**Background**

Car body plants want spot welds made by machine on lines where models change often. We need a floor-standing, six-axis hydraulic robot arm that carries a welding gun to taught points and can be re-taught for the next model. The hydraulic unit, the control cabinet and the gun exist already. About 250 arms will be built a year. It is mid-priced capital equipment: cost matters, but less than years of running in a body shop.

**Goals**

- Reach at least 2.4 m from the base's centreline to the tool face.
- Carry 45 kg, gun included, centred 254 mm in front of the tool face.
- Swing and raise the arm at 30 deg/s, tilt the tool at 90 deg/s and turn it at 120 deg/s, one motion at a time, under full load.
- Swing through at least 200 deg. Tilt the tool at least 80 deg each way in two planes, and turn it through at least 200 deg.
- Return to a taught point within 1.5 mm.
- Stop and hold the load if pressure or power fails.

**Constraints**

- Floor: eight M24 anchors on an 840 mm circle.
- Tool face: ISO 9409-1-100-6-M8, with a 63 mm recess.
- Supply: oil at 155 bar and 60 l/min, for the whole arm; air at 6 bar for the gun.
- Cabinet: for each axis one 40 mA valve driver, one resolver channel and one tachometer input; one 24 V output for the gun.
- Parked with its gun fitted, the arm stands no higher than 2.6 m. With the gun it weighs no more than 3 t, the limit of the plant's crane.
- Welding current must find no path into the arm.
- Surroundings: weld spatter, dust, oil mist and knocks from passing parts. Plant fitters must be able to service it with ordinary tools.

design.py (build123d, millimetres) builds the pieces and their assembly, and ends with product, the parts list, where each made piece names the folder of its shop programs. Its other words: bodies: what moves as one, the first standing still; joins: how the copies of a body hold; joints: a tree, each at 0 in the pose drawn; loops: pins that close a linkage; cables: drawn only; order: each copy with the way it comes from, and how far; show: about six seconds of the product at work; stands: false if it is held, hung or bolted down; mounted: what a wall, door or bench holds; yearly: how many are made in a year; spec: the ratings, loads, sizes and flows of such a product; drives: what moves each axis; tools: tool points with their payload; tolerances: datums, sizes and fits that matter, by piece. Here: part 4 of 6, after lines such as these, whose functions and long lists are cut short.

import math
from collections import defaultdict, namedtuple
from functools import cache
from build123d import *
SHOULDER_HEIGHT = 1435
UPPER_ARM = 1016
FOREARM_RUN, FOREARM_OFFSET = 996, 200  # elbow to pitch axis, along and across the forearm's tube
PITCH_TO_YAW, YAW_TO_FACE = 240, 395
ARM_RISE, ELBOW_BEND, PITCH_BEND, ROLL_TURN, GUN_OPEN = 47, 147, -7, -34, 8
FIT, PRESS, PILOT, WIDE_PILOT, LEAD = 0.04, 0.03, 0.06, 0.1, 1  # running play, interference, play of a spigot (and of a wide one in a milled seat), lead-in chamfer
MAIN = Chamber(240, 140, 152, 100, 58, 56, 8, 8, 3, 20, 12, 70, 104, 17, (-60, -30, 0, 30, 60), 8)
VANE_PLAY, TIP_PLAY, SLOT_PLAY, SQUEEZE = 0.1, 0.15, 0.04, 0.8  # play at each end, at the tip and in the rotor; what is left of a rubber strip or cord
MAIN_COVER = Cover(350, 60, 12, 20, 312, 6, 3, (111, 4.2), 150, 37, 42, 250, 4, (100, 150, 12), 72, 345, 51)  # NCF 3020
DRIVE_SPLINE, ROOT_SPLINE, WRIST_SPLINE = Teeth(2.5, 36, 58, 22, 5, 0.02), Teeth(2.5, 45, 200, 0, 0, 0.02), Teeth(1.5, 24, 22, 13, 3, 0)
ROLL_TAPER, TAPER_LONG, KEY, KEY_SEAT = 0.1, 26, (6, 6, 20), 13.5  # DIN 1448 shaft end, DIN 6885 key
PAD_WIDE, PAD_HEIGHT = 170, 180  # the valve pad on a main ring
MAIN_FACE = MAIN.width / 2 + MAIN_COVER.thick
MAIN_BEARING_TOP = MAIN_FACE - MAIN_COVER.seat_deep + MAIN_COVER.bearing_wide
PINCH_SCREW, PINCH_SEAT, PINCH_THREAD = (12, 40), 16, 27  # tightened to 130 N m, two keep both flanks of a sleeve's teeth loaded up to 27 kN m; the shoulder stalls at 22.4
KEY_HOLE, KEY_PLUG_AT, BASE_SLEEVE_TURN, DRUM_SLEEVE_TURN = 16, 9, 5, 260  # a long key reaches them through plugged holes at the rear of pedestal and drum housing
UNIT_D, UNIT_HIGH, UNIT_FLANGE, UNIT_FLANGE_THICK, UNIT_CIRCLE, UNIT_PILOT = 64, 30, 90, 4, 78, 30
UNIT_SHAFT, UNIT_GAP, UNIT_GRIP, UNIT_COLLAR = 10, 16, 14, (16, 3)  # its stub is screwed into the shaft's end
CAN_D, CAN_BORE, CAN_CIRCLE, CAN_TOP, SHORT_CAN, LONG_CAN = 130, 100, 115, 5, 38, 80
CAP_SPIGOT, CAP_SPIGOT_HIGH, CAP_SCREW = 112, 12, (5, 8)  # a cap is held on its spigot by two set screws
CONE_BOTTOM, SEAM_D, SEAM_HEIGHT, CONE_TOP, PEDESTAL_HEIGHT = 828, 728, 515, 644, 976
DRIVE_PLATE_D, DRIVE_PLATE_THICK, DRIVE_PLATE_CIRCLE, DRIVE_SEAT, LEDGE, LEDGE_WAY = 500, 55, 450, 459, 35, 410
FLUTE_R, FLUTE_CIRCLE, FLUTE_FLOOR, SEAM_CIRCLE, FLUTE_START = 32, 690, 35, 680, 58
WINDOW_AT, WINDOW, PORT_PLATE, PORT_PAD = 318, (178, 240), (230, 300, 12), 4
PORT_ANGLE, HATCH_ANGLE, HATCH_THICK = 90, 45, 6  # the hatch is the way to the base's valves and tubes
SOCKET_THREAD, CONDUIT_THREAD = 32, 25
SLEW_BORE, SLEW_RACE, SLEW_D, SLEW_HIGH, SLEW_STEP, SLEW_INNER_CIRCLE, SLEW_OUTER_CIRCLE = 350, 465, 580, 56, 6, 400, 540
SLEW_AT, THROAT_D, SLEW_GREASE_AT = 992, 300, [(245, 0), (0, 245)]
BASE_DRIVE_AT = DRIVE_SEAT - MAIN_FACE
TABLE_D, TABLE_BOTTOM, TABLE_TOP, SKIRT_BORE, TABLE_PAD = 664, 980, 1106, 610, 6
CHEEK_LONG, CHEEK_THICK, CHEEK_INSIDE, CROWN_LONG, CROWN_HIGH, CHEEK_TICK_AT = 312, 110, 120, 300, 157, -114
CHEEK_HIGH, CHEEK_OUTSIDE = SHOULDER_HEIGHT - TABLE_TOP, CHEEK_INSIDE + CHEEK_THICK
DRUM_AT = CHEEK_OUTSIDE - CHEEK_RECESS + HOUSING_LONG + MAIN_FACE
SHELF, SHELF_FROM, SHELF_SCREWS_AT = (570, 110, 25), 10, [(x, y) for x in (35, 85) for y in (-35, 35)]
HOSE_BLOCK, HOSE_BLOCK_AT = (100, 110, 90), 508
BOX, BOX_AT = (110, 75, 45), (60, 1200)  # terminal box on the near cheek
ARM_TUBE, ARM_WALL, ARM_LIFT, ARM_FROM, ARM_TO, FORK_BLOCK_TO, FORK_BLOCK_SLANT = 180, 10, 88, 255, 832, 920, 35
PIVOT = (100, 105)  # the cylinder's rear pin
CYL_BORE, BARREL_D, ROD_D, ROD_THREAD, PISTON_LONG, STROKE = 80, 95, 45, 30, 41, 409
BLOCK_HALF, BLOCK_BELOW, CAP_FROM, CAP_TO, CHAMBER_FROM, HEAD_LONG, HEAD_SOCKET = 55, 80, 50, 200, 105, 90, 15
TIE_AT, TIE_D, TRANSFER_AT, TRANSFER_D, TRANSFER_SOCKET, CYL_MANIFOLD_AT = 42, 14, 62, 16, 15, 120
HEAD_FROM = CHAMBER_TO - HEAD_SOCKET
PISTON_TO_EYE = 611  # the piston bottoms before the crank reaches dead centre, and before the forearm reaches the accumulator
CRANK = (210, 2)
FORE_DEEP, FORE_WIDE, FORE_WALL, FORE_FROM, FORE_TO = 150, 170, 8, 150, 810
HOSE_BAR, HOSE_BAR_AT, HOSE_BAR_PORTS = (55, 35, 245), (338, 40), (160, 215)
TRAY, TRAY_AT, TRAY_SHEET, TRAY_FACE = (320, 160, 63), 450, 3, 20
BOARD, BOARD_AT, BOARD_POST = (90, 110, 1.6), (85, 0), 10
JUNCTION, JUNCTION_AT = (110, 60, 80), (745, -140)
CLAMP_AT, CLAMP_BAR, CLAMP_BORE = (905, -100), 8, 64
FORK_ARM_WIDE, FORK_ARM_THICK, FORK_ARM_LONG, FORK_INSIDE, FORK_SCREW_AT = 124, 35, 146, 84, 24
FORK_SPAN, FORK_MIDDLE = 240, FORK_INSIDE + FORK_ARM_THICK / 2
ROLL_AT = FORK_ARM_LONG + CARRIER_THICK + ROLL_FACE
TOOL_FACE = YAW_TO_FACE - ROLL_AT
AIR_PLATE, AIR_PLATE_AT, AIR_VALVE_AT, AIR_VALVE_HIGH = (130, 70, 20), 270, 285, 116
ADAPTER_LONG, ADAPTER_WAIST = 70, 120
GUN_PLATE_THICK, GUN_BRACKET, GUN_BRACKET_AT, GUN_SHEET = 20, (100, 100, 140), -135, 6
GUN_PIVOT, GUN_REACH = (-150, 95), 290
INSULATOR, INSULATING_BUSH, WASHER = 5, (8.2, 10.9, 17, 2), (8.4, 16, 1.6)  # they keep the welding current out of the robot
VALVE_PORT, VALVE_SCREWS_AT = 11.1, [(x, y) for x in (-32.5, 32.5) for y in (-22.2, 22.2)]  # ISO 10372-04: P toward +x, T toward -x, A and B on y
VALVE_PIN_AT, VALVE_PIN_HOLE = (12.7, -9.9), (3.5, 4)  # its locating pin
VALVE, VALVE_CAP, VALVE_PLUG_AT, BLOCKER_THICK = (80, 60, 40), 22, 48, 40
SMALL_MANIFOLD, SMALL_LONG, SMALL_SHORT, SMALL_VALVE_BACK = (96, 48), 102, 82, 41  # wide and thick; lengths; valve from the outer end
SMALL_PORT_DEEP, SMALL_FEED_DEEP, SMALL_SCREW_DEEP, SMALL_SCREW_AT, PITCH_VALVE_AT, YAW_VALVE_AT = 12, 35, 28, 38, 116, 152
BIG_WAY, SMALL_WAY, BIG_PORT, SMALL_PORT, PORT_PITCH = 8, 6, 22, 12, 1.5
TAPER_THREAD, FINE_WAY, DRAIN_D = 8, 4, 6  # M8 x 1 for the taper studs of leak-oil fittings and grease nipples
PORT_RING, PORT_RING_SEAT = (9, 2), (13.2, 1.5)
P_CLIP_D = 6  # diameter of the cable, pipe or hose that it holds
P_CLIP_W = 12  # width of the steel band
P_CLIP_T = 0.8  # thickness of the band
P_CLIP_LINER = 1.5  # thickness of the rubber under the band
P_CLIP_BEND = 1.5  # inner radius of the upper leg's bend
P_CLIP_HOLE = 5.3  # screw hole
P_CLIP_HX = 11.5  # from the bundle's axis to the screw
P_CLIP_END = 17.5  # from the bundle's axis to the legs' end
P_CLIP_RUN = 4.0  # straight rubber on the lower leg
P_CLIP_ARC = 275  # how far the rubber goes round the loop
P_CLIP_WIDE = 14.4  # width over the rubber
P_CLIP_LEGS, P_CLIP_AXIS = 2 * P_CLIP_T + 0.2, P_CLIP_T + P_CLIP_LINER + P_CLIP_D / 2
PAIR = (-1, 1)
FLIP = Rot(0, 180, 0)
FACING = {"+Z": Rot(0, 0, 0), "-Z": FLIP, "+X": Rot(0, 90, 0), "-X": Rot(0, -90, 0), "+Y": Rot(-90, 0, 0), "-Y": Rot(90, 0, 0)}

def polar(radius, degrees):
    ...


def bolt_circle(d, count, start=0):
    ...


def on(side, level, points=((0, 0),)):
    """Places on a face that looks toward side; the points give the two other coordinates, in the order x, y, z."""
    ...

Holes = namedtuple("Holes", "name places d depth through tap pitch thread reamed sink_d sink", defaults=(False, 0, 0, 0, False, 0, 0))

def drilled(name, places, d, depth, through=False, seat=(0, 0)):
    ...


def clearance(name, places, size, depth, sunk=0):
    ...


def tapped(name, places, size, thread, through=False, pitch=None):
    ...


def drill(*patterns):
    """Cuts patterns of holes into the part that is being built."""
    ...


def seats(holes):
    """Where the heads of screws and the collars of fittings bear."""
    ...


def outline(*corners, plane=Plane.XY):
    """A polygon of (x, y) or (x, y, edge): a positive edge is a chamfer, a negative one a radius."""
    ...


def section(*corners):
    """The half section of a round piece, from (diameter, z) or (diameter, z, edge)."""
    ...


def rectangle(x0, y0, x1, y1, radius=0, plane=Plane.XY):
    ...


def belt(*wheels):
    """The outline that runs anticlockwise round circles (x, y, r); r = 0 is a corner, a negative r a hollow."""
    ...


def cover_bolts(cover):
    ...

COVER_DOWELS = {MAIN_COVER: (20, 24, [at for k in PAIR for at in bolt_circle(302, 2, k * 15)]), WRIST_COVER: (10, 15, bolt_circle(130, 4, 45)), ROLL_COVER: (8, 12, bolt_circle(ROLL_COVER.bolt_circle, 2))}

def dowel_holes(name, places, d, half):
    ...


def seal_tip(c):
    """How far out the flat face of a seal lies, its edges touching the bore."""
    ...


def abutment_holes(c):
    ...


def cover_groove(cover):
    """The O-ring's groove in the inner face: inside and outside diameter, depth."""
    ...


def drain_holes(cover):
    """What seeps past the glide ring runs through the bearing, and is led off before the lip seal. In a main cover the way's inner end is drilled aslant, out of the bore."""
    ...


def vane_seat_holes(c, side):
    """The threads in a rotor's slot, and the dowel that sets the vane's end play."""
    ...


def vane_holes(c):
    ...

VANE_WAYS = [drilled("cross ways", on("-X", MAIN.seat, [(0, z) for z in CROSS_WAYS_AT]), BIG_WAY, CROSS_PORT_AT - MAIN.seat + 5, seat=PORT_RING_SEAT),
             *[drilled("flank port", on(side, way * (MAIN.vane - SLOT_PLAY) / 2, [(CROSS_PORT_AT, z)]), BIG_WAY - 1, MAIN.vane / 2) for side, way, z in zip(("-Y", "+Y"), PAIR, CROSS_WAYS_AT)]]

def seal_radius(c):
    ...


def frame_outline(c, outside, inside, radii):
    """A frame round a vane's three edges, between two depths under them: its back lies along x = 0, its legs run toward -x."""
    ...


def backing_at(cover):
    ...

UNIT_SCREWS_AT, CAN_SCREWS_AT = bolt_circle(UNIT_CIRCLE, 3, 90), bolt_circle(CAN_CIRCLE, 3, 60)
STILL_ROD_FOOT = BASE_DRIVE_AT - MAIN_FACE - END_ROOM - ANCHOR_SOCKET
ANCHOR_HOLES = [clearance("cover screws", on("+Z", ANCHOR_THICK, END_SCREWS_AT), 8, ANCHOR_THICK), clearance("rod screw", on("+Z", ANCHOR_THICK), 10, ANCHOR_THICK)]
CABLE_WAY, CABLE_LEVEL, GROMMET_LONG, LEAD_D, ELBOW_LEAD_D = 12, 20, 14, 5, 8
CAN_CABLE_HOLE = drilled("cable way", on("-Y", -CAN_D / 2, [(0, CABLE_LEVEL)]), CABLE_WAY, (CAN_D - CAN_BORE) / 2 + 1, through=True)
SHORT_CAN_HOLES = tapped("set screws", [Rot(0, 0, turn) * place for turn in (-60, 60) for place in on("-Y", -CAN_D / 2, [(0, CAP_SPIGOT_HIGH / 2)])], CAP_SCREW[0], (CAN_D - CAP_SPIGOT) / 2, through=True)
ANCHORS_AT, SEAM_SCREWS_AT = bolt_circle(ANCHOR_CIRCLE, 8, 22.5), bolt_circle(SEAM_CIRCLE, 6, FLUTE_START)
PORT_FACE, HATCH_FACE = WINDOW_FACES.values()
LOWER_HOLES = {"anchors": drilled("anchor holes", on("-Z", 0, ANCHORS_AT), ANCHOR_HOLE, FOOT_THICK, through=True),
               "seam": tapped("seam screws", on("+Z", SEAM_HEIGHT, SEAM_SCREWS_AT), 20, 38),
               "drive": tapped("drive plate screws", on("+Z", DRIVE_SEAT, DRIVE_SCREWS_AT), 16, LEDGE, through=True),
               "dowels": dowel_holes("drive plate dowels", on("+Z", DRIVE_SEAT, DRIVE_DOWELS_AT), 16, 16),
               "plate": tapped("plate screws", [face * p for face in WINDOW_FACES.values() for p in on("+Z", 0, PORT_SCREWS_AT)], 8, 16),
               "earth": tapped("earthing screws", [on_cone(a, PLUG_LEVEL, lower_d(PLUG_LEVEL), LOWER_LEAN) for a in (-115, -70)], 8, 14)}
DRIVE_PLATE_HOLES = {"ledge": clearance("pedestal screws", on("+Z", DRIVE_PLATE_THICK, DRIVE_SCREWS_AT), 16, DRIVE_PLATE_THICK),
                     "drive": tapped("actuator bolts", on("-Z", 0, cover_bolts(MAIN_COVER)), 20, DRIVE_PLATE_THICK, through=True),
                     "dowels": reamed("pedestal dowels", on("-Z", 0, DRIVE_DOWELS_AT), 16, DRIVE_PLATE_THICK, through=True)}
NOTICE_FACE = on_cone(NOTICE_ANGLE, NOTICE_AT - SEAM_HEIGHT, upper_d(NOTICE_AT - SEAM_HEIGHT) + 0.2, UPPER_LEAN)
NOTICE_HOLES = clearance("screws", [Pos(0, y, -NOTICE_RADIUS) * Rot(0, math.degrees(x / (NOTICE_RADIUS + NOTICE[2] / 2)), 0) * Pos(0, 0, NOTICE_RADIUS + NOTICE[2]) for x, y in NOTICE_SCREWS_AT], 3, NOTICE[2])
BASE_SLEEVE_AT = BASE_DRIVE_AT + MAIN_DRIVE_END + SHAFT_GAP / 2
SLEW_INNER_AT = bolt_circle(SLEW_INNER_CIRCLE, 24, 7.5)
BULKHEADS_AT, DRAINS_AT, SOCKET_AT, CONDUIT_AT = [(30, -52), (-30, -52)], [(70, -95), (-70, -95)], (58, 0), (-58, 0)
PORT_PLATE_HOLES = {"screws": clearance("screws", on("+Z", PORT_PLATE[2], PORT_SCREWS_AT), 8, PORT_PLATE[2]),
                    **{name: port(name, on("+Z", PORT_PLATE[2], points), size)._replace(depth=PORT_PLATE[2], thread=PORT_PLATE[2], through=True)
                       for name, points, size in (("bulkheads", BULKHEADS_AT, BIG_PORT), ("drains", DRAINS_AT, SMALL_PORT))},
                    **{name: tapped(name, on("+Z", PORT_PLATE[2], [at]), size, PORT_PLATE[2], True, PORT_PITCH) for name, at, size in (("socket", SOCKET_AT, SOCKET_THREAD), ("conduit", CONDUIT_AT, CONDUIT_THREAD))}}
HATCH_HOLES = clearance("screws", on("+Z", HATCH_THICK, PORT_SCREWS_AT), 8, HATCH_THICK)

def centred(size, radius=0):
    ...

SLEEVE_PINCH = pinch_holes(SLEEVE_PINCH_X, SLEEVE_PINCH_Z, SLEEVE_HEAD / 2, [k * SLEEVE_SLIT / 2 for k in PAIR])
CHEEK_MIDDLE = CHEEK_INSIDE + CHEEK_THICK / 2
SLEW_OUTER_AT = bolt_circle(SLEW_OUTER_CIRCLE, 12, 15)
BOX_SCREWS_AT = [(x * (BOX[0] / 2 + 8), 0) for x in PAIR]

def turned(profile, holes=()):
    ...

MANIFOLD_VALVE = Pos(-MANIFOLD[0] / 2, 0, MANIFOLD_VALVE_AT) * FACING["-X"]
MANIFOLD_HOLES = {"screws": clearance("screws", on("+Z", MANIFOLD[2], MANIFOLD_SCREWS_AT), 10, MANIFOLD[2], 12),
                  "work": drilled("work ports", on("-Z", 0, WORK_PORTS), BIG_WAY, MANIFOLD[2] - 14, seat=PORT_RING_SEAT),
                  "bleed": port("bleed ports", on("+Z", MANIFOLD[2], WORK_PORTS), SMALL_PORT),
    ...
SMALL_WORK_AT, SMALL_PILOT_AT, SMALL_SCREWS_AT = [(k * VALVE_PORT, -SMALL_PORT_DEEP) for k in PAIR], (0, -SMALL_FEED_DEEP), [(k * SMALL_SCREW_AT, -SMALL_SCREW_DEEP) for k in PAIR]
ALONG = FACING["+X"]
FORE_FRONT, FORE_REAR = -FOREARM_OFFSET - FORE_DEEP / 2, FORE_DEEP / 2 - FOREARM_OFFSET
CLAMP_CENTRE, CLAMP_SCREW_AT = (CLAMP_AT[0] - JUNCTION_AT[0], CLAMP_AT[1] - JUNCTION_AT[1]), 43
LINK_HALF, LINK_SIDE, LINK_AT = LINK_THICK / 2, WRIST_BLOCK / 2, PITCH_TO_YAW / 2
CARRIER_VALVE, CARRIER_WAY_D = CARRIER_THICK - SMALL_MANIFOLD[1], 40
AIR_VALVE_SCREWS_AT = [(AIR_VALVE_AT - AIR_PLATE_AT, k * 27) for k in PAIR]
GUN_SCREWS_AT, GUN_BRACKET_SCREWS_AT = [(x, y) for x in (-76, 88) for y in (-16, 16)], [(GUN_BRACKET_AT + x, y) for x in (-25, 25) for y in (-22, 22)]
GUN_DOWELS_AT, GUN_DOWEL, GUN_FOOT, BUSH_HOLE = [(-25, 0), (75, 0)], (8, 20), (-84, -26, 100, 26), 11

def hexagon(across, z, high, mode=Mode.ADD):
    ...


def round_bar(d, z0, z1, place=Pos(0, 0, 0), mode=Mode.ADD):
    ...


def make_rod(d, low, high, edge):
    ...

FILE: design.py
def strip_layers(c):
    """A T-section as sold, as (from, to, wide) under the seal's face: its rib stands into the bar, and its foot, which fills the slot's width, into the floor."""
    top = c.bar - (1 - SQUEEZE) * c.strip / 2
    foot = top + 0.7 * c.strip
    return [(top, foot, 0.55 * c.seal), (foot, top + c.strip, c.seal - 0.2)]


def make_strip(c):
    """It is laid round a vane's three edges."""
    with BuildPart() as strip:
        for (top, floor, wide), radius in zip(strip_layers(c), (seal_radius(c), 0)):
            extrude(frame_outline(c, top, floor, (radius, 0)), wide / 2, both=True)
    return strip.part


def make_straight_strip(c):
    with BuildPart() as strip:
        for top, floor, wide in strip_layers(c):
            extrude(rectangle(-floor, -c.width / 2, -top, c.width / 2), wide / 2, both=True)
    return strip.part


def make_key():
    with BuildPart() as key:
        with BuildSketch():
            SlotOverall(KEY[2], KEY[0])
        extrude(amount=KEY[1])
    return key.part


def make_insulating_bush():
    inside, outside, flange, thick = INSULATING_BUSH
    return turned(section((inside, -GUN_PLATE_THICK), (outside, -GUN_PLATE_THICK), (outside, 0), (flange, 0), (flange, thick), (inside, thick)))


NIPPLE_STUD = 5.5


def make_grease_nipple(size):
    with BuildPart() as nipple:
        revolve(section((0, -NIPPLE_STUD), (size, -NIPPLE_STUD, 0.6), (size, 0), (6, 0), (6, 3), (4.9, 4.4), (4.9, 5.8), (6.5, 6.8), (6.5, 7.9), (3.2, 10.5), (2, 10.5), (2, 10), (0, 10)))
        with BuildSketch():
            RegularPolygon((size + 1) / 2, 6, major_radius=False, rotation=30)
        extrude(amount=3)
        with Locations((0, 0, 9.6)):
            Sphere(0.9)
        round_bar(2.5, -NIPPLE_STUD, 3, mode=Mode.SUBTRACT)
    return nipple.part


def make_roller_bearing(c, cover, inner):
    inside, outside, wide = c.journal, cover.bearing_d, cover.bearing_wide
    step, rib = (outside - inside) / 4, wide / 5
    if inner:
        return turned(section((inside, 0, 0.5), (inside + step, 0), (inside + step, rib), (outside - step, rib), (outside - step, wide - rib), (inside + step, wide - rib), (inside + step, wide), (inside, wide, 0.5)))
    track, lip, rib = outside - step + 0.06, outside - 1.5 * step, rib - 0.05
    return turned(section((outside, 0, 0.5), (outside, wide, 0.5), (lip, wide), (lip, wide - rib), (track, wide - rib), (track, rib), (lip, rib), (lip, 0)))


def make_lip_seal(inside, outside, wide):
    """As sold: its rim stands over the bore and its lip under the shaft. Its back lies on z = 0."""
    return turned(section((inside + 2, 0), (outside + 0.3, 0), (outside + 0.3, wide), (outside - 4, wide), (outside - 4, 2), (inside + 5, 2), (inside + 3, 0.7 * wide), (inside - 1, 0.55 * wide)))


def make_glide_ring(c, cover):
    (seat, wide), inside = cover.glide, c.journal - 0.1
    back, top = (inside + seat) / 2, seat + 0.12 * (seat - inside)
    return turned(section((inside, 0.1), (back, 0.1), (top, 0.35 * wide), (top, 0.65 * wide), (back, wide - 0.1), (inside, wide - 0.1)))


def make_grommet(way, hole=CABLE_WAY):
    return turned(section((way, 0), (hole + 1, 0, 1), (hole + 1, GROMMET_LONG), (way, GROMMET_LONG)))


def make_p_clip_band():
    r, b = P_CLIP_D / 2 + P_CLIP_LINER + P_CLIP_T / 2, P_CLIP_BEND + P_CLIP_T / 2  # to the middle of the band: the loop, the upper leg's bend
    zl, zu = r + P_CLIP_T / 2, 1.5 * P_CLIP_T + 0.2
    fall = math.asin((zl - zu - b) / (r + b))
    xb = (r + b) * math.cos(fall)
    deg = math.degrees(fall)
    with BuildPart() as band:
        with BuildLine(Plane.XZ) as path:
            Line((P_CLIP_END, P_CLIP_T / 2), (0, P_CLIP_T / 2))
            CenterArc((0, zl), r, -90, -270 - deg)
            CenterArc((xb, zu + b), b, 180 - deg, 90 + deg)
            Line((xb, zu), (P_CLIP_END, zu))
        with BuildSketch(Plane(origin=(P_CLIP_END, 0, P_CLIP_T / 2), x_dir=(0, 1, 0), z_dir=(-1, 0, 0))):
            Rectangle(P_CLIP_W, P_CLIP_T)
        sweep(path=path.line)
        with Locations((P_CLIP_HX, 0)):
            Cylinder(P_CLIP_HOLE / 2, 10, mode=Mode.SUBTRACT)
        fillet(band.edges().filter_by(Axis.Z).group_by(Axis.X)[-1], 0.4 * P_CLIP_W)  # the legs' rounded ends
    return band.part


def make_p_clip_liner():
    r = P_CLIP_D / 2 + P_CLIP_LINER  # the band's inside
    zl = r + P_CLIP_T
    with BuildPart() as liner:
        with BuildSketch(Plane.YZ) as channel:  # a channel that grips the band's edges
            with Locations((0, (P_CLIP_T + P_CLIP_LINER - 0.8) / 2)):
                Rectangle(P_CLIP_WIDE, P_CLIP_T + P_CLIP_LINER + 0.8)
            with Locations((0, P_CLIP_T / 2)):
                Rectangle(P_CLIP_W + 0.1, P_CLIP_T + 0.1, mode=Mode.SUBTRACT)
            with Locations((0, -0.5)):
                Rectangle(P_CLIP_W - 4, 1.2, mode=Mode.SUBTRACT)
        extrude(amount=P_CLIP_RUN)
        revolve(channel.sketch, axis=Axis((0, 0, zl), (0, 1, 0)), revolution_arc=P_CLIP_ARC)
        split(bisect_by=Plane.XY)  # the screw presses the lips flat on the face below
    return liner.part


def make_set_screw(size, length):
    with BuildPart() as screw:
        add(make_rod(size, -length, 0, 0.6))
        hexagon(size / 2, -size / 2, size, Mode.SUBTRACT)
    return screw.part


def make_taper_bearing(b, inner):
    """The cone's back lies on z = 0, the cup's back on z = wide."""
    step = b.d - b.bore
    big, small, front = b.d - 0.12 * step, b.d - 0.36 * step, 0.24 * b.wide
    if inner:
        return turned(section((b.bore, 0, LEAD), (b.bore + 0.45 * step, 0), (b.bore + 0.45 * step, 3), (big - 0.1, 3), (big - 0.1, front), (small + (big - small) / 8 - 0.1, b.wide - (b.wide - front) / 8),
                              (b.bore + 0.25 * step, b.wide - (b.wide - front) / 8), (b.bore + 0.25 * step, b.wide - 1), (b.bore, b.wide - 1, 0.5)))
    return turned(section((big, front), (b.d, front, 0.5), (b.d, b.wide, LEAD), (small, b.wide)))


SLEW_SCREWS = clearance("screws", on("+Z", SLEW_HIGH, SLEW_INNER_AT), 16, SLEW_HIGH, 17)
SLEW_THREADS = tapped("bolts", on("+Z", SLEW_HIGH + SLEW_STEP, SLEW_OUTER_AT), 20, SLEW_HIGH, through=True)


def make_slewing_ring(inner):
    middle = (SLEW_HIGH + SLEW_STEP) / 2
    vee = [(SLEW_RACE, middle - 14), (SLEW_RACE + 28, middle), (SLEW_RACE, middle + 14)]
    if inner:
        return turned(section((SLEW_BORE, 0, LEAD), (SLEW_RACE, 0), *vee, (SLEW_RACE, SLEW_HIGH), (SLEW_BORE, SLEW_HIGH, LEAD)), [SLEW_SCREWS])
    top, d = SLEW_HIGH + SLEW_STEP, SLEW_RACE + 0.1
    return turned(section((d, SLEW_STEP), (SLEW_D, SLEW_STEP, LEAD), (SLEW_D, top, LEAD), (d, top), *[(v + 0.1, z) for v, z in vee[::-1]]), [SLEW_THREADS, drilled("grease ways", on("+Z", top, SLEW_GREASE_AT), FINE_WAY, top - middle)])


def make_feedback_body():
    with BuildPart() as body:
        revolve(section((UNIT_SHAFT + 0.1, -3), (UNIT_PILOT, -3, 0.5), (UNIT_PILOT, 0), (UNIT_FLANGE, 0), (UNIT_FLANGE, UNIT_FLANGE_THICK), (UNIT_D, UNIT_FLANGE_THICK), (UNIT_D, UNIT_HIGH, 2), (UNIT_SHAFT, UNIT_HIGH),
                        (UNIT_SHAFT, 24.05), (40.1, 24.05), (40.1, 5.95), (UNIT_SHAFT + 0.1, 5.95)))
        drill(clearance("screws", on("+Z", UNIT_FLANGE_THICK, UNIT_SCREWS_AT), 4, UNIT_FLANGE_THICK))
    return body.part


def make_feedback_rotor():
    """A hexagon key screws it in through the unit's back."""
    tip, collar, top = -UNIT_GAP - UNIT_GRIP, UNIT_COLLAR[0], UNIT_COLLAR[1] - UNIT_GAP
    with BuildPart() as shaft:
        revolve(section((0, tip), (UNIT_SHAFT, tip, 1), (UNIT_SHAFT, -UNIT_GAP), (collar, -UNIT_GAP), (collar, top), (UNIT_SHAFT, top), (UNIT_SHAFT, 6), (40, 6), (40, 24), (0, 24)))
        hexagon(5, 18, 6, Mode.SUBTRACT)
    return shaft.part


VALVE_WAYS = bolt_circle(2 * VALVE_PORT, 4)
VALVE_PLUG = Pos(0, VALVE_PLUG_AT, VALVE[2] + VALVE_CAP / 2) * FACING["+Y"]


def make_servo_valve():
    with BuildPart() as valve:
        extrude(centred(VALVE, 4), VALVE[2])
        extrude(Pos(0, 0, VALVE[2]) * centred((30, 52), 10), VALVE_CAP)
        round_bar(16, -24, 0, VALVE_PLUG)
        round_bar(3, -3, 0, Pos(*VALVE_PIN_AT))
        drill(clearance("screws", on("+Z", VALVE[2], VALVE_SCREWS_AT), 8, VALVE[2]), drilled("ports", on("-Z", 0, VALVE_WAYS), BIG_WAY, 14))
    return valve.part


def make_blocking_valve():
    with BuildPart() as plate:
        extrude(centred(VALVE, 4), BLOCKER_THICK)
        for side in ("+Y", "-Y"):
            round_bar(24, VALVE[1] / 2, VALVE[1] / 2 + 14, Pos(0, 0, BLOCKER_THICK / 2) * FACING[side])
        round_bar(3, -3, 0, Pos(*VALVE_PIN_AT))
        drill(clearance("screws", on("+Z", BLOCKER_THICK, VALVE_SCREWS_AT), 8, BLOCKER_THICK), drilled("ports", on("+Z", BLOCKER_THICK, VALVE_WAYS), BIG_WAY, BLOCKER_THICK, through=True),
              drilled("pin", on("+Z", BLOCKER_THICK, [VALVE_PIN_AT]), *VALVE_PIN_HOLE))
    return plate.part


BLOCKER_WAYS = drilled("work ports", on("-X", 0, SMALL_WORK_AT), BIG_WAY, BLOCKER_THICK, through=True, seat=PORT_RING_SEAT)


def make_wrist_blocking_valve():
    """It lies between link and manifold, in the manifold's frame."""
    wide, thick = SMALL_MANIFOLD
    with BuildPart() as block:
        extrude(rectangle(0, -wide / 2, BLOCKER_THICK, wide / 2), -thick)
        for side in ("+Y", "-Y"):
            round_bar(18, wide / 2, wide / 2 + 8, Pos(BLOCKER_THICK / 2, 0, -SMALL_PORT_DEEP) * FACING[side])
        drill(BLOCKER_WAYS, clearance("screws", on("+X", BLOCKER_THICK, SMALL_SCREWS_AT), 8, BLOCKER_THICK), drilled("pilot", on("+X", BLOCKER_THICK, [SMALL_PILOT_AT]), FINE_WAY, BLOCKER_THICK / 2))
    return block.part


# A stud's collar holds the soft ring that seals on the port's spot face (ISO 9974-2).
Fitting = namedtuple("Fitting", "thread stud across nut ferrule long way")
BIG_FITTING, SMALL_FITTING, TUBE_FITTING = Fitting(BIG_PORT, 13, 27, 24, 30, 70, 12), Fitting(SMALL_PORT, 9.5, 17, 14, 16, 42, 6), Fitting(BIG_PORT, 13, 27, 22, 22, 30, 12)
LONG_FITTING = BIG_FITTING._replace(nut=46, long=92)  # its hexagon stands out under the shelf
COLLAR, ELBOW_HEIGHT, ELBOW_REACH, BULKHEAD_INSIDE, DRAIN_STUD, DRAIN_HEIGHT, DRAIN_REACH = 2.5, 26, 46, 40, 6, 11, 16
# 24 degree cone unions, ISO 8434-1 light series: a swivel nut goes onto each, so that no hose is twisted. Thread, its length, and the nut's spanner size and length.
Union = namedtuple("Union", "thread grip across nut")
UNION_8, UNION_12, UNION_18 = Union(14, 8, 17, 15), Union(18, 8, 22, 16), Union(26, 9, 32, 18)
ADAPTER_END, BULKHEAD_END, BULKHEAD_BACK = 18, 26, BIG_FITTING.stud + BULKHEAD_INSIDE  # where their cones lie
SMALL_HOSE_END, SWIVEL_HEIGHT, SWIVEL_REACH, TEE_BRANCH, TEE_LONG = 40, 24, 50, 32, 100


def stud(f):
    round_bar(f.thread, -f.stud, 0)
    round_bar(f.across - 0.2, 0, COLLAR)


def make_fitting(f, inside=0):
    with BuildPart() as fitting:
        stud(f)
        hexagon(f.across, COLLAR, f.nut - COLLAR)
        revolve(section((0, f.nut), (f.across - 6, f.nut), (f.across - 6, f.nut + 4), (f.ferrule, f.nut + 4), (f.ferrule, f.long, 1), (0, f.long)))
        if inside:
            round_bar(f.thread - 4, -f.stud - inside, 0)
        round_bar(f.way, -f.stud - inside, f.long, mode=Mode.SUBTRACT)
    return fitting.part


def make_stud_union(f, union, end, back=0):
    """back: how far a second union stands out behind the stud's collar."""
    with BuildPart() as fitting:
        stud(f)
        hexagon(f.across, COLLAR, end - union.grip - 2 - COLLAR)
        round_bar(union.thread, COLLAR, end)
        if back:
            round_bar(UNION_12.thread, -back, 0)
        round_bar(f.way, -max(back, f.stud), end, mode=Mode.SUBTRACT)
    return fitting.part


def swivel_nut(union):
    """The cone that it draws on lies at z = 0."""
    hexagon(union.across, -union.grip, union.nut)
    round_bar(union.thread, -union.grip, 0, mode=Mode.SUBTRACT)


def make_swivel_hose_end():
    f = SMALL_FITTING
    with BuildPart() as end:
        swivel_nut(UNION_8)
        revolve(section((0, 0), (f.thread - 2, 0), (f.thread - 2, f.nut - 2), (f.ferrule, f.nut - 2), (f.ferrule, SMALL_HOSE_END, 1), (0, SMALL_HOSE_END)))
        round_bar(f.way, 0, SMALL_HOSE_END, mode=Mode.SUBTRACT)
    return end.part


def make_swivel_hose_elbow():
    outlet = Pos(0, 0, SWIVEL_HEIGHT) * FACING["+X"]
    with BuildPart() as elbow:
        swivel_nut(UNION_12)
        round_bar(16, 0, SWIVEL_HEIGHT + 8)
        round_bar(14, 0, 20, outlet)
        round_bar(22, 20, SWIVEL_REACH, outlet)
        round_bar(BIG_WAY + 1, 0, SWIVEL_HEIGHT + 5, mode=Mode.SUBTRACT)
        round_bar(BIG_WAY, 0, SWIVEL_REACH, outlet, Mode.SUBTRACT)
    return elbow.part


def make_swivel_tee():
    f, branch, nut = BIG_FITTING, Pos(0, 0, TEE_BRANCH) * FACING["+X"], TEE_BRANCH + BIG_PORT
    with BuildPart() as tee:
        swivel_nut(UNION_18)
        round_bar(UNION_18.thread + 2, 0, TEE_LONG)
        round_bar(UNION_18.thread, 0, TEE_BRANCH, branch)
        hexagon(UNION_18.across, nut, UNION_18.nut)
        round_bar(f.way + 2, 0, TEE_LONG, mode=Mode.SUBTRACT)
        round_bar(f.way, 0, TEE_BRANCH, branch, Mode.SUBTRACT)
    return tee.part


def make_elbow_fitting():
    """A banjo: its body stands still while the hollow bolt is screwed in."""
    f, outlet, top = BIG_FITTING, Pos(0, 0, ELBOW_HEIGHT) * FACING["+X"], ELBOW_HEIGHT + 13
    with BuildPart() as elbow:
        stud(f)
        round_bar(f.across - 1, COLLAR, top)
        hexagon(f.across - 5, top, 7)
        round_bar(20, 0, 20, outlet)
        round_bar(27, 20, ELBOW_REACH, outlet)
        round_bar(f.way, -f.stud, ELBOW_HEIGHT + 7, mode=Mode.SUBTRACT)
        round_bar(f.way - 2, 0, ELBOW_REACH, outlet, Mode.SUBTRACT)
    return elbow.part


DRAIN_OUTLETS = [Pos(0, 0, DRAIN_HEIGHT) * FACING[side] for side in ("+Y", "-Y")]


def make_drain_fitting(outlets):
    with BuildPart() as fitting:
        round_bar(TAPER_THREAD, -DRAIN_STUD, 0)
        round_bar(12, 0, DRAIN_HEIGHT + 6)
        hexagon(10, DRAIN_HEIGHT + 6, 4)
        for outlet in DRAIN_OUTLETS[:outlets]:
            round_bar(10, 0, DRAIN_REACH, outlet)
        for outlet in DRAIN_OUTLETS[:outlets]:
            round_bar(FINE_WAY - 0.5, 0, DRAIN_REACH, outlet, Mode.SUBTRACT)
        round_bar(FINE_WAY, -DRAIN_STUD, DRAIN_HEIGHT + 3, mode=Mode.SUBTRACT)
    return fitting.part


def make_plug(f):
    with BuildPart() as plug:
        revolve(section((0, -f.stud), (f.thread, -f.stud, 0.6), (f.thread, 0), (f.across, 0), (f.across, 4, 1), (0, 4)))
        hexagon(f.thread / 2 - 1, -3, 8, Mode.SUBTRACT)
    return plug.part


def make_bleed_valve():
    with BuildPart() as valve:
        revolve(section((0, -SMALL_FITTING.stud), (SMALL_PORT, -SMALL_FITTING.stud), (SMALL_PORT, 0), (17, 0), (17, 24), (5, 40), (0, 40)))
        hexagon(19, COLLAR, 12)
    return valve.part


def make_accumulator():
    d, neck, top = 126, 22, 152
    with BuildPart() as vessel:
        revolve(section((0, -BIG_FITTING.stud), (BIG_PORT, -BIG_FITTING.stud), (BIG_PORT, 0), (27, 0), (27, neck), (d, neck, -46), (d, top, -46), (28, top), (28, top + 14, 2), (0, top + 14)))
        hexagon(36, COLLAR, 14)
    return vessel.part


GLAND_HIGH, CONDUIT_GLAND_HIGH, GLAND_STUD, GLAND_WAY = 22, 30, 12, 14


def make_cable_gland(thread, way, high=GLAND_HIGH):
    with BuildPart() as gland:
        revolve(section((way, -GLAND_STUD), (thread, -GLAND_STUD), (thread, 0), (thread + 2, 0), (thread + 2, high, 2), (way, high)))
        hexagon(thread + 4, 0, 6)
        if way:
            round_bar(way, 0, 6, mode=Mode.SUBTRACT)
    return gland.part


def make_socket():
    with BuildPart() as socket:
        revolve(section((0, -22), (26, -22), (26, -GLAND_STUD), (SOCKET_THREAD, -GLAND_STUD), (SOCKET_THREAD, 0), (34, 0), (34, 26, 1), (28, 26), (28, 10), (0, 10)))
        hexagon(38, 0, 6)
        round_bar(3, 10, 26, Pos(13.5, 0))
    return socket.part


BOX_GLANDS = on("+X", BOX[0] / 2, [(22, 24), (-22, 24)]) + on("-X", -BOX[0] / 2, [(22, 24), (-22, 24)]) + on("-Y", -BOX[1] / 2, [(-30, 24), (0, 24), (30, 24)])
BOX_GLAND_LONG, STRIP_INSET = 14, 12


def make_terminal_box():
    with BuildPart() as box:
        extrude(centred(BOX, 8), BOX[2])
        fillet(box.edges().group_by(Axis.Z)[-1], 5)
        extrude(centred((BOX[0] + 32, 20), 4), 5)
        extrude(Pos(0, 0, 3) * centred((BOX[0] - 6, BOX[1] - 6), 5), BOX[2] - 6, mode=Mode.SUBTRACT)
        extrude(centred([size - 2 * STRIP_INSET for size in BOX[:2]]), 30)
        for place in BOX_GLANDS:
            round_bar(20, -1, BOX_GLAND_LONG, place)
        drill(clearance("screws", on("+Z", 5, BOX_SCREWS_AT), 6, 5), drilled("cable ways", [place * Pos(0, 0, BOX_GLAND_LONG) for place in BOX_GLANDS], 14, BOX_GLAND_LONG + 4, through=True))
    return box.part


CLAMP_HIGH = CLAMP_BORE + 12


def make_hose_clamp():
    with BuildPart() as clamp:
        extrude(centred((30, 2 * CLAMP_SCREW_AT + 18), 4), CLAMP_HIGH)
        round_bar(CLAMP_BORE, -20, 20, Pos(0, 0, CLAMP_HIGH / 2) * ALONG, Mode.SUBTRACT)
        drill(clearance("screws", on("+Z", CLAMP_HIGH, [(0, k * CLAMP_SCREW_AT) for k in PAIR]), 6, CLAMP_HIGH))
    return clamp.part


def make_air_valve():
    with BuildPart() as valve:
        extrude(centred((44, 68), 4), 6)
        extrude(centred((44, 42), 4), 55)
        revolve(section((0, 55), (38, 55), (38, 98, -6), (14, 98), (14, AIR_VALVE_HIGH, 2), (0, AIR_VALVE_HIGH)))
        drill(clearance("screws", on("+Z", 6, [(0, y) for _, y in AIR_VALVE_SCREWS_AT]), 5, 6))
    return valve.part


GUN_AXIS, GUN_ARM, GUN_TIP_AT, GUN_PAD = 44, 24, -122, 14
GUN_THREADS = tapped("screws", on("-Z", 0, GUN_SCREWS_AT), 8, 14)
GUN_HINGE = Pos(GUN_PIVOT[0], 0, GUN_PIVOT[1]) * FACING["+Y"]


def make_gun_frame():
    axis = Pos(0, 0, GUN_AXIS) * ALONG
    with BuildPart() as frame:
        extrude(rectangle(*GUN_FOOT, 3), GUN_PAD + 8)
        round_bar(66, -60, 125, axis)
        for side in PAIR:
            extrude(outline((-50, 20), (-50, 70), (-80, 120, -10), (-172, 120, -12), (-172, 70, -12), (-110, 20), plane=Plane.XZ.offset(side * (GUN_ARM / 2 + 4))), 4, both=True)
        round_bar(16, -16, 16, GUN_HINGE)
        round_bar(36, -61, -30, axis, Mode.SUBTRACT)
        drill(GUN_THREADS, dowel_holes("dowels", on("-Z", 0, GUN_DOWELS_AT), GUN_DOWEL[0], 7))
    return frame.part


def electrode(x, way):
    """A water-cooled cap that points from an arm at x to the spot."""
    long = abs(GUN_TIP_AT - x) - 0.3
    revolve(Pos(x, 0, GUN_REACH) * FACING["+X" if way > 0 else "-X"] * section((0, 0), (16, 0), (16, long, 4), (0, long)), Axis((0, 0, GUN_REACH), (1, 0, 0)))


def make_gun_fixed_arm():
    x = 2 * GUN_TIP_AT - GUN_PIVOT[0]
    with BuildPart() as arm:
        extrude(rectangle(x - GUN_ARM / 2, 66, x + GUN_ARM / 2, GUN_REACH + 14, 5, Plane.XZ), GUN_ARM / 2, both=True)
        electrode(x, -1)
    return arm.part


def make_gun_moving_arm():
    x = GUN_PIVOT[0]
    with BuildPart() as arm:
        extrude(Plane.XZ.location * belt((x, GUN_AXIS - 4, 10), (*GUN_PIVOT, 18), (x, GUN_REACH + 2, 12), (*GUN_PIVOT, 18)), GUN_ARM / 2 - 0.05, both=True)
        round_bar(14, x, -50, Pos(0, 0, GUN_AXIS - 6) * ALONG)
        round_bar(16.08, -20, 20, GUN_HINGE, Mode.SUBTRACT)
        electrode(x, 1)
    return arm.part


# ======== Where the links lie
SIDE = Location(Plane.XZ)  # z toward the drum's side
SHOULDER = Pos(0, 0, SHOULDER_HEIGHT) * SIDE
ARM = SHOULDER * Rot(0, 0, 180 - ARM_RISE)
SHOULDER_SHAFT = ARM * Rot(0, 0, -360 / ROOT_SPLINE.count)
ARM_TUBE_FRAME = ARM * Pos(0, -ARM_LIFT, 0)
ELBOW = ARM * Pos(UPPER_ARM, 0, 0)
FORE = ELBOW * Rot(0, 0, ELBOW_BEND)
FORE_TUBE_FRAME = FORE * Pos(0, -FOREARM_OFFSET, 0)
FORE_END = FORE_TUBE_FRAME * Pos(FOREARM_RUN, 0, 0)
PITCH = FORE_END * Rot(0, 0, PITCH_BEND)
YAW = PITCH * Pos(PITCH_TO_YAW, 0, 0) * Rot(90, 0, 0)
CARRIER = YAW * Pos(FORK_ARM_LONG, 0, 0) * ALONG * Rot(0, 0, -90)
ROLL_RING = CARRIER * Pos(0, 0, ROLL_AT - FORK_ARM_LONG)
TOOL = ROLL_RING * Rot(0, 0, ROLL_TURN)
GUN = TOOL * Pos(0, 0, TOOL_FACE + ADAPTER_LONG + GUN_PLATE_THICK + INSULATOR)
BASE_DRIVE, DRUM = Pos(0, 0, BASE_DRIVE_AT) * FLIP, SHOULDER * Pos(0, 0, DRUM_AT)
TABLE, UPPER_PEDESTAL = Pos(0, 0, TABLE_TOP), Pos(0, 0, SEAM_HEIGHT)
SHELF_FRAME = Pos(0, -CHEEK_MIDDLE, SHOULDER_HEIGHT + CROWN_HIGH)
BLOCK_FRAME = SHELF_FRAME * Pos(HOSE_BLOCK_AT, 0, SHELF[2])
BOX_FRAME = Pos(BOX_AT[0], -CHEEK_OUTSIDE, BOX_AT[1]) * SIDE

BAR_FRAME, JUNCTION_FRAME = FORE * Pos(HOSE_BAR_AT[0], FORE_REAR + HOSE_BAR[1] / 2, HOSE_BAR_AT[1]), FORE * Pos(*JUNCTION_AT, FORE_WIDE / 2)
TRAY_FRAME = FORE * Pos(TRAY_AT, FORE_FRONT - TRAY[1] / 2, TRAY_FACE)
BOARD_FRAME = TRAY_FRAME * Pos(*BOARD_AT, -TRAY_SHEET - BOARD_POST) * FLIP
CLAMP_FRAME = JUNCTION_FRAME * Pos(*CLAMP_CENTRE, JUNCTION[2] + CLAMP_BAR)
AIR_FRAME = YAW * Pos(AIR_PLATE_AT, 0, FORK_SPAN / 2)
AIR_VALVE = AIR_FRAME * Pos(AIR_VALVE_AT - AIR_PLATE_AT, 0, AIR_PLATE[2])
BOTH_SIDES = (Rot(0, 0, 0), FLIP)


def pin_to_pin(bend):
    """From the cylinder's rear pin to the crank pin, in the upper arm's frame."""
    return (Pos(UPPER_ARM, 0, 0) * Rot(0, 0, bend) * Pos(*CRANK)).position - Vector(*PIVOT)


SPAN = pin_to_pin(ELBOW_BEND)
CYLINDER = ARM * Pos(*PIVOT) * Rot(0, 0, math.degrees(math.atan2(SPAN.Y, SPAN.X)))
EYE = CYLINDER * Pos(SPAN.length, 0, 0)
PISTON = EYE * Pos(-PISTON_TO_EYE, 0, 0) * ALONG
HEAD = CYLINDER * Pos(HEAD_FROM, 0, 0) * ALONG
PISTON_TRAVEL = [CHAMBER_FROM + PISTON_TO_EYE - SPAN.length + k for k in (0, STROKE)]
ON_PAD = FACING["+Y"]
BASE_MANIFOLD, DRUM_MANIFOLD = BASE_DRIVE * Pos(0, PAD_HEIGHT, 0) * ON_PAD, DRUM * Pos(0, PAD_HEIGHT, 0) * ON_PAD
CYLINDER_MANIFOLD = CYLINDER * Pos(CYL_MANIFOLD_AT, BLOCK_BELOW, 0) * ON_PAD
PITCH_MANIFOLD = PITCH * Plane((PITCH_VALVE_AT, 0, LINK_SIDE), (0, 0, 1), (-1, 0, 0)).location
YAW_MANIFOLD = PITCH * Plane((YAW_VALVE_AT, LINK_SIDE, 0), (0, 1, 0), (1, 0, 0)).location
ROLL_MANIFOLD = CARRIER * Plane((0, FORK_SPAN / 2, CARRIER_VALVE), (0, 1, 0), (0, 0, -1)).location

# ======== The copies, in the order of assembly
PLACES, BODIES, SCREWS = defaultdict(list), defaultdict(list, base=[]), {}
JOINS, STEPS, MOUTHS, DRAINS, ENDS = [], [[]], defaultdict(list), defaultdict(list), {}
UP, DOWN = (0, 0, 1), (0, 0, -1)
MOUTH = {"Hose fitting": Pos(0, 0, BIG_FITTING.long), "Swivel tee": Pos(0, 0, TEE_LONG), "Tube fitting": Pos(0, 0, TUBE_FITTING.long), "Small hose fitting": Pos(0, 0, SMALL_HOSE_END),
         "Long hose fitting": Pos(0, 0, LONG_FITTING.long), "Drain bulkhead": Pos(0, 0, SMALL_FITTING.long), "Swivel hose elbow": Pos(SWIVEL_REACH, 0, SWIVEL_HEIGHT) * ALONG,
         "Cable gland": Pos(0, 0, GLAND_HIGH), "Conduit gland": Pos(0, 0, CONDUIT_GLAND_HIGH),
         **dict.fromkeys(("Elbow fitting", "Hose elbow", "Base hose elbow"), Pos(ELBOW_REACH, 0, ELBOW_HEIGHT) * ALONG)}


def point(frame, *at):
    return [round(v, 3) for v in (frame * Pos(*at)).position] if at else [round(v, 3) for v in frame.position]


def heading(frame, way=UP):
    return [round(v, 6) for v in (frame * Pos(*way)).position - frame.position]


def last(name):
    return f"{name}-{len(PLACES[name])}"


def copy_of(name, body, place):
    PLACES[name].append(place)
    BODIES[body].append(last(name))
    return last(name)


def put(name, body, places, travel=0, way=UP, into=None, how="press", **words):
    """Copies come along way (in their own frame) from travel away; into names what they are joined to."""
    steps = {}
    for place in places if isinstance(places, list) else [places]:
        copy = copy_of(name, body, place)
        steps.setdefault(tuple(heading(place, way)), []).append(copy)
        JOINS.extend([copy, other, how] for other in ([into] if isinstance(into, str) else into or []))
    STEPS[-1] += [{"put": copies, **({"from": list(direction), "travel": travel} if travel else {}), **words} for direction, copies in steps.items()]
    return copy


def put_unit(parts, place, travel, way=UP):
    """The parts of one bought unit: (name, body, what it is pressed into or None)."""
    copies = [copy_of(name, body, place) for name, body, _ in parts]
    JOINS.extend([copy, into, "press"] for copy, (_, _, into) in zip(copies, parts) if into)
    STEPS[-1].append({"put": copies, "from": heading(place, way), "travel": travel})
    return copies


def within(frame, places):
    return [frame * place for place in places]


def fasten(body, frame, holes, size, length, head="Screw", **words):
    name = f"{head} M{size}x{length}"
    SCREWS[name] = head, size, length
    put(name, body, within(frame, seats(holes) if isinstance(holes, Holes) else holes), 0 if words else length + 5, **words)


def dowel(body, frame, holes, into):
    half = holes.depth - 1
    put(f"Dowel {holes.d}x{2 * half}", body, [frame * place * Pos(0, 0, -half) for place in holes.places], 2 * half, into=into)


def dowel_pairs(body, frame, holes, into):
    """Of each two, a round dowel places the piece, and a diamond pin, cut back toward it, keeps the piece from turning."""
    half, places = holes.depth - 1, [frame * place for place in holes.places]
    dowel(body, Pos(0, 0, 0), holes._replace(places=places[::2]), into)
    diamonds = [Plane(b.position, a.position - b.position, heading(b)).location * Pos(0, 0, -half) for a, b in zip(places[::2], places[1::2])]
    put(f"Diamond pin {holes.d}x{2 * half}", body, diamonds, 2 * half, into=into)


def port_rings(body, frame, holes):
    put("Port O-ring", body, [frame * place * Pos(0, 0, -holes.sink / 2) for place in holes.places], 10)


def fit(label, name, body, places, turn=0):
    """Screws fittings in, and notes under label where their lines leave them."""
    places = [place * Rot(0, 0, turn) for place in places]
    put(name, body, places, 60 if name in ("Bulkhead fitting", "Drain bulkhead", "Long hose fitting") else 20)
    MOUTHS[label] += [(body, place * MOUTH[name]) for place in places if name in MOUTH]


def fit_small_hoses(label, body, places):
    """An adapter goes into each port."""
    put("Hose adapter", body, places, 20)
    fit(label, "Small hose fitting", body, [place * Pos(0, 0, ADAPTER_END) for place in places])


def clip_hose(body, frame, holes, turn):
    """P-clips on a tube; turn lays their y the way that the leak oil runs."""
    clips = [frame * place * Rot(0, 0, turn) * Pos(-P_CLIP_HX, 0, 0) for place in holes.places]
    for clip in clips:
        put_unit([("P-clip band", body, None), ("P-clip liner", body, None)], clip, 20)
    fasten(body, frame, [place * Pos(0, 0, P_CLIP_LEGS) for place in holes.places], 5, 10)
    MOUTHS[body + " clips"] += [clip * Pos(0, 0, P_CLIP_AXIS) * FACING["+Y"] for clip in clips]


def begin():
    STEPS.append([])


def aside(name, frame, way, travel, **words):
    """What was put since begin() is built aside, and then brought in."""
    steps = STEPS.pop()
    STEPS[-1] += [{"group": name, "steps": steps}, {"put": ["@" + name], **({"from": heading(frame, way), "travel": travel} if travel else {}), **words}]


def shrink_sleeve(body, frame, shaft, travel):
    """Its screws go in slack beforehand."""
    begin()
    sleeve = put("Coupling sleeve", body, frame, into=shaft)
    fasten(body, frame, SLEEVE_PINCH[0], *PINCH_SCREW)
    aside(sleeve.lower(), frame, UP, travel)


def clamp_sleeve(shaft, body, frame, holes, wall):
    """Once both shafts stand in their bearings, the sleeve's screws are tightened through the wall, and the holes plugged."""
    JOINS.append([last("Coupling sleeve"), shaft, "clamp"])
    put("Key hole plug", body, [frame * place * Pos(0, 0, -KEY_PLUG_AT - GROMMET_LONG) for place in holes.places], 40, into=wall)


def put_abutment(name, size, c, frame, body):
    begin()
    block = put(name, body, frame)
    for holes in abutment_holes(c):
        dowel(body, frame, holes, block)
    for turn, face in ((-90, -c.hub / 2), (90, seal_tip(c))):
        seal = frame * Rot(0, 0, turn) * Pos(face, 0, 0) * Rot(90, 0, 0)
        put(f"{size} abutment strip", body, seal, 30, (1, 0, 0))
        put(f"{size} abutment seal", body, seal, 30, (1, 0, 0))
    aside(block.lower(), frame, UP, 3 * c.width)


def vane_actuator(name, size, c, cover, frame, turn, fixed, moving, ring, rotor_name, abutment_name, covers, vanes=1):
    """Fills a ring with its rotor and abutments and closes it; the ring has been put before. covers: (name, how it is turned)."""
    shaft_frame, sides = frame * Rot(0, 0, turn), [Rot(0, 0, 180 * k) for k in range(vanes)]
    begin()
    shaft = put(rotor_name, moving, shaft_frame)
    for place in within(shaft_frame, sides):
        dowel(moving, place, vane_seat_holes(c, 1)[1], shaft)
        begin()
        vane_copy = put(f"{size} vane", moving, place)
        if c is MAIN:
            port_rings(moving, place, VANE_WAYS[0])
        aside(vane_copy.lower(), place, (1, 0, 0), 40)
        fasten(moving, place, vane_holes(c)[0], c.screw, c.screw_length)
        seal = place * Pos(seal_tip(c), 0, 0) * Rot(90, 0, 0)
        put(f"{size} seal strip", moving, seal, c.bore / 2, (1, 0, 0))
        put(f"{size} seal", moving, seal, c.bore / 2, (1, 0, 0))
    aside(name + " rotor", frame, UP, 5 * c.width)
    for place in within(frame, sides):
        put_abutment(abutment_name, size, c, place, fixed)
    dowel_d, proud, dowels_at = COVER_DOWELS[cover]
    for cover_name, side in covers:
        place, travel = frame * side * Pos(0, 0, c.width / 2), 2 * c.width + 40
        lip = place * Pos(0, 0, cover.lip_at) * FLIP
        put(f"Dowel {dowel_d}x{proud + c.width // 2}", fixed, within(frame * side, on("+Z", 0, dowels_at)), c.width, into=ring)
        begin()
        plate = put(cover_name, fixed, place)
        put(f"{size} glide ring", fixed, place * Pos(0, 0, cover.seal_wide), 20, DOWN)
        put(f"{size} backing ring", fixed, place * Pos(0, 0, (backing_at(cover) + cover.seal_wide - cover.seal_cord) / 2), 20, DOWN)
        put(f"{size} corner seal", fixed, place, 20, DOWN, into=plate)
        put(f"{size} O-ring", fixed, place * Pos(0, 0, cover_groove(cover)[2] / 2), 10, DOWN)
        drain = place * drain_holes(cover)[0].places[0]
        put("Drain elbow" if cover_name == "Roll cover" else "Drain tee", fixed, drain, 12)
        DRAINS[name].append([(fixed, drain * outlet * Pos(0, 0, DRAIN_REACH)) for outlet in DRAIN_OUTLETS])
        aside(f"{name} cover {plate}", place, UP, travel)
        put_unit([(f"{size} bearing outer ring", fixed, plate), (f"{size} bearing inner ring", moving, shaft)], place * Pos(0, 0, cover.thick - cover.seat_deep), travel)
        if c is MAIN:
            put("Main circlip", moving, frame * side * Pos(0, 0, MAIN_BEARING_TOP), 120, into=shaft, how="snap")
        put(f"{size} lip seal", fixed, lip, travel, DOWN, into=plate)  # the bearing is filled with oil first
    return shaft


def feedback_unit(axis, place, fixed, moving, lead_at=CABLE_LEVEL):
    ENDS[axis + " feedback"] = fixed, place * Pos(0, -UNIT_D / 2, lead_at) * FACING["-Y"]
    put_unit([("Feedback unit", fixed, None), ("Feedback shaft", moving, None)], place, 50)
    fasten(fixed, place, on("+Z", UNIT_FLANGE_THICK, UNIT_SCREWS_AT), 4, 10)


def servo_valve(axis, name, body, place, blocked, way=()):
    """blocked: a blocking valve goes under it, on the same screws; way: the moves that lead on from its face to the outside."""
    top, length = place * Pos(0, 0, BLOCKER_THICK * blocked), VALVE[2] + BLOCKER_THICK * blocked + 10
    valve_way, screw_way = ({"path": [heading(place, (0, 0, lift)), *moves]} if way else {} for lift, moves in ((25, way), (length + VALVE_CAP + 3, way[-1:])))
    if blocked:
        put("Blocking valve", body, place, 0 if way else 20, **valve_way)
    ENDS[axis + " valve"] = body, top * VALVE_PLUG
    put(name, body, top, 0 if way else 20, **valve_way)
    fasten(body, top, on("+Z", VALVE[2], VALVE_SCREWS_AT), 8, length, **screw_way)


def main_manifold(axis, frame, body, ports, travel=30, valve_way=()):
    """ports: what is screwed into the end port, the near P and T ports and the far P and T ports: (name, turn)."""
    begin()
    put("Main manifold", body, frame)
    port_rings(body, frame, MANIFOLD_HOLES["work"])
    put("Bleed valve", body, within(frame, seats(MANIFOLD_HOLES["bleed"])), 15)
    for place, (name, turn) in zip([p for key in ("end", "near", "far") for p in seats(MANIFOLD_HOLES[key])], ports):
        fit(axis, name, body, [frame * place], turn)
    aside(axis + " manifold", frame, UP, travel)
    fasten(body, frame, MANIFOLD_HOLES["screws"], 10, 100)
    servo_valve(axis, "Main servo valve", body, frame * MANIFOLD_VALVE, True, valve_way)


def put_can(name, body, place, lead):
    """A cap or can, with the grommet for a lead of that diameter."""
    cup = put(name, body, place, 50)
    put(f"Grommet {lead}" if lead else "Blind grommet", body, place * CAN_CABLE_HOLE.places[0] * Pos(0, 0, -GROMMET_LONG - 0.5), 20, into=cup)


def closed_end(name, plate_name, holes, place, seat, high, fixed, moving, lead=LEAD_D):
    """A plate with a feedback unit, and a cap that comes off by itself."""
    put(plate_name, fixed, place, 60)
    fasten(fixed, place, holes[0], 8, 25 if plate_name == "End plate" else 20)
    if lead:
        feedback_unit(name, place * Pos(0, 0, seat), fixed, moving, high - seat + CABLE_LEVEL)
    top = place * Pos(0, 0, high)
    put_can("Feedback cap", fixed, top, lead)
    sunk = (CAN_D - CAP_SPIGOT + PILOT) / 2 - CAP_SCREW[1]
    put("Set screw", fixed, [top * hole * Pos(0, 0, -sunk) for hole in SHORT_CAN_HOLES.places], 12)


def main_drive(axis, frame, turn, fixed, moving, covers, vanes):
    ring = put("Main ring", fixed, frame)
    return vane_actuator(axis, "Main", MAIN, MAIN_COVER, frame, turn, fixed, moving, ring, axis.capitalize() + " rotor", axis.capitalize() + " abutment", covers, vanes)


PLUGGED = ("Port plug", 0)


def build_pedestal():
    pedestal, plate = put("Lower pedestal", "base", Pos(0, 0, 0)), Pos(0, 0, DRIVE_SEAT)
    dowel("base", Pos(0, 0, 0), LOWER_HOLES["dowels"], pedestal)
    begin()
    shaft = main_drive("base", BASE_DRIVE, -90, "base", "turret", [("Base cover", side) for side in BOTH_SIDES], 1)
    put("Drive plate", "base", plate, 200)
    fasten("base", BASE_DRIVE, on("+Z", MAIN_FACE, cover_bolts(MAIN_COVER)), 20, 300)
    anchor = BASE_DRIVE * Pos(0, 0, MAIN_FACE)
    put("Rod anchor", "base", anchor, 40)
    fasten("base", anchor, ANCHOR_HOLES[0], 8, 45)
    put("Still rod", "base", Pos(0, 0, STILL_ROD_FOOT), 420)
    fasten("base", anchor, ANCHOR_HOLES[1], 10, 25)
    aside("base actuator", plate, UP, 500)
    fasten("base", plate, DRIVE_PLATE_HOLES["ledge"], 16, 80)
    through_hatch = [[round(v) for v in (*polar(40, HATCH_ANGLE - 90), 0)], [round(v) for v in (*polar(300, HATCH_ANGLE), 0)]]
    main_manifold("base", BASE_MANIFOLD, "base", [PLUGGED, PLUGGED, PLUGGED, ("Base hose elbow", 0), ("Base hose elbow", 15)], 300, through_hatch)
    shrink_sleeve("turret", Pos(0, 0, BASE_SLEEVE_AT) * Rot(0, 0, BASE_SLEEVE_TURN), shaft, 650)
    begin()
    put("Connection plate", "base", PORT_FACE)  # it is held a hand's length off its pad while the two hoses behind it are coupled
    bulkheads = within(PORT_FACE, seats(PORT_PLATE_HOLES["bulkheads"]))
    fit("bulkheads", "Bulkhead fitting", "base", bulkheads)
    fit("base supply", "Swivel hose elbow", "base", [place * Pos(0, 0, -BULKHEAD_BACK) * FLIP for place in bulkheads], -90)
    fit("tees", "Swivel tee", "base", [place * Pos(0, 0, BULKHEAD_END) for place in bulkheads], -90)
    fit("drains", "Drain bulkhead", "base", within(PORT_FACE, seats(PORT_PLATE_HOLES["drains"])))
    put("Signal socket", "base", within(PORT_FACE, on("+Z", PORT_PLATE[2], [SOCKET_AT])), 40)
    fit("conduit", "Conduit gland", "base", within(PORT_FACE, on("+Z", PORT_PLATE[2], [CONDUIT_AT])))
    aside("connection plate", PORT_FACE, UP, 120)
    fasten("base", PORT_FACE, PORT_PLATE_HOLES["screws"], 8, 25)
    put("Hatch cover", "base", HATCH_FACE, 20)
    fasten("base", HATCH_FACE, HATCH_HOLES, 8, 20)
    fasten("base", Pos(0, 0, 0), LOWER_HOLES["earth"], 8, 10)
    put("Upper pedestal", "base", UPPER_PEDESTAL, 600)
    fasten("base", UPPER_PEDESTAL, on("+Z", FLUTE_FLOOR, SEAM_SCREWS_AT), 20, 65, "Bolt")
    put("Notice plate", "base", UPPER_PEDESTAL * NOTICE_FACE, 20)
    fasten("base", UPPER_PEDESTAL * NOTICE_FACE, NOTICE_HOLES, 3, 8)
    put_unit([("Slewing ring inner", "base", None), ("Slewing ring outer", "turret", None)], Pos(0, 0, SLEW_AT), 100)
    fasten("base", Pos(0, 0, SLEW_AT), SLEW_SCREWS, 16, 80)


CHEEKS = [SHOULDER * side * Pos(0, 0, CHEEK_INSIDE) for side in BOTH_SIDES]
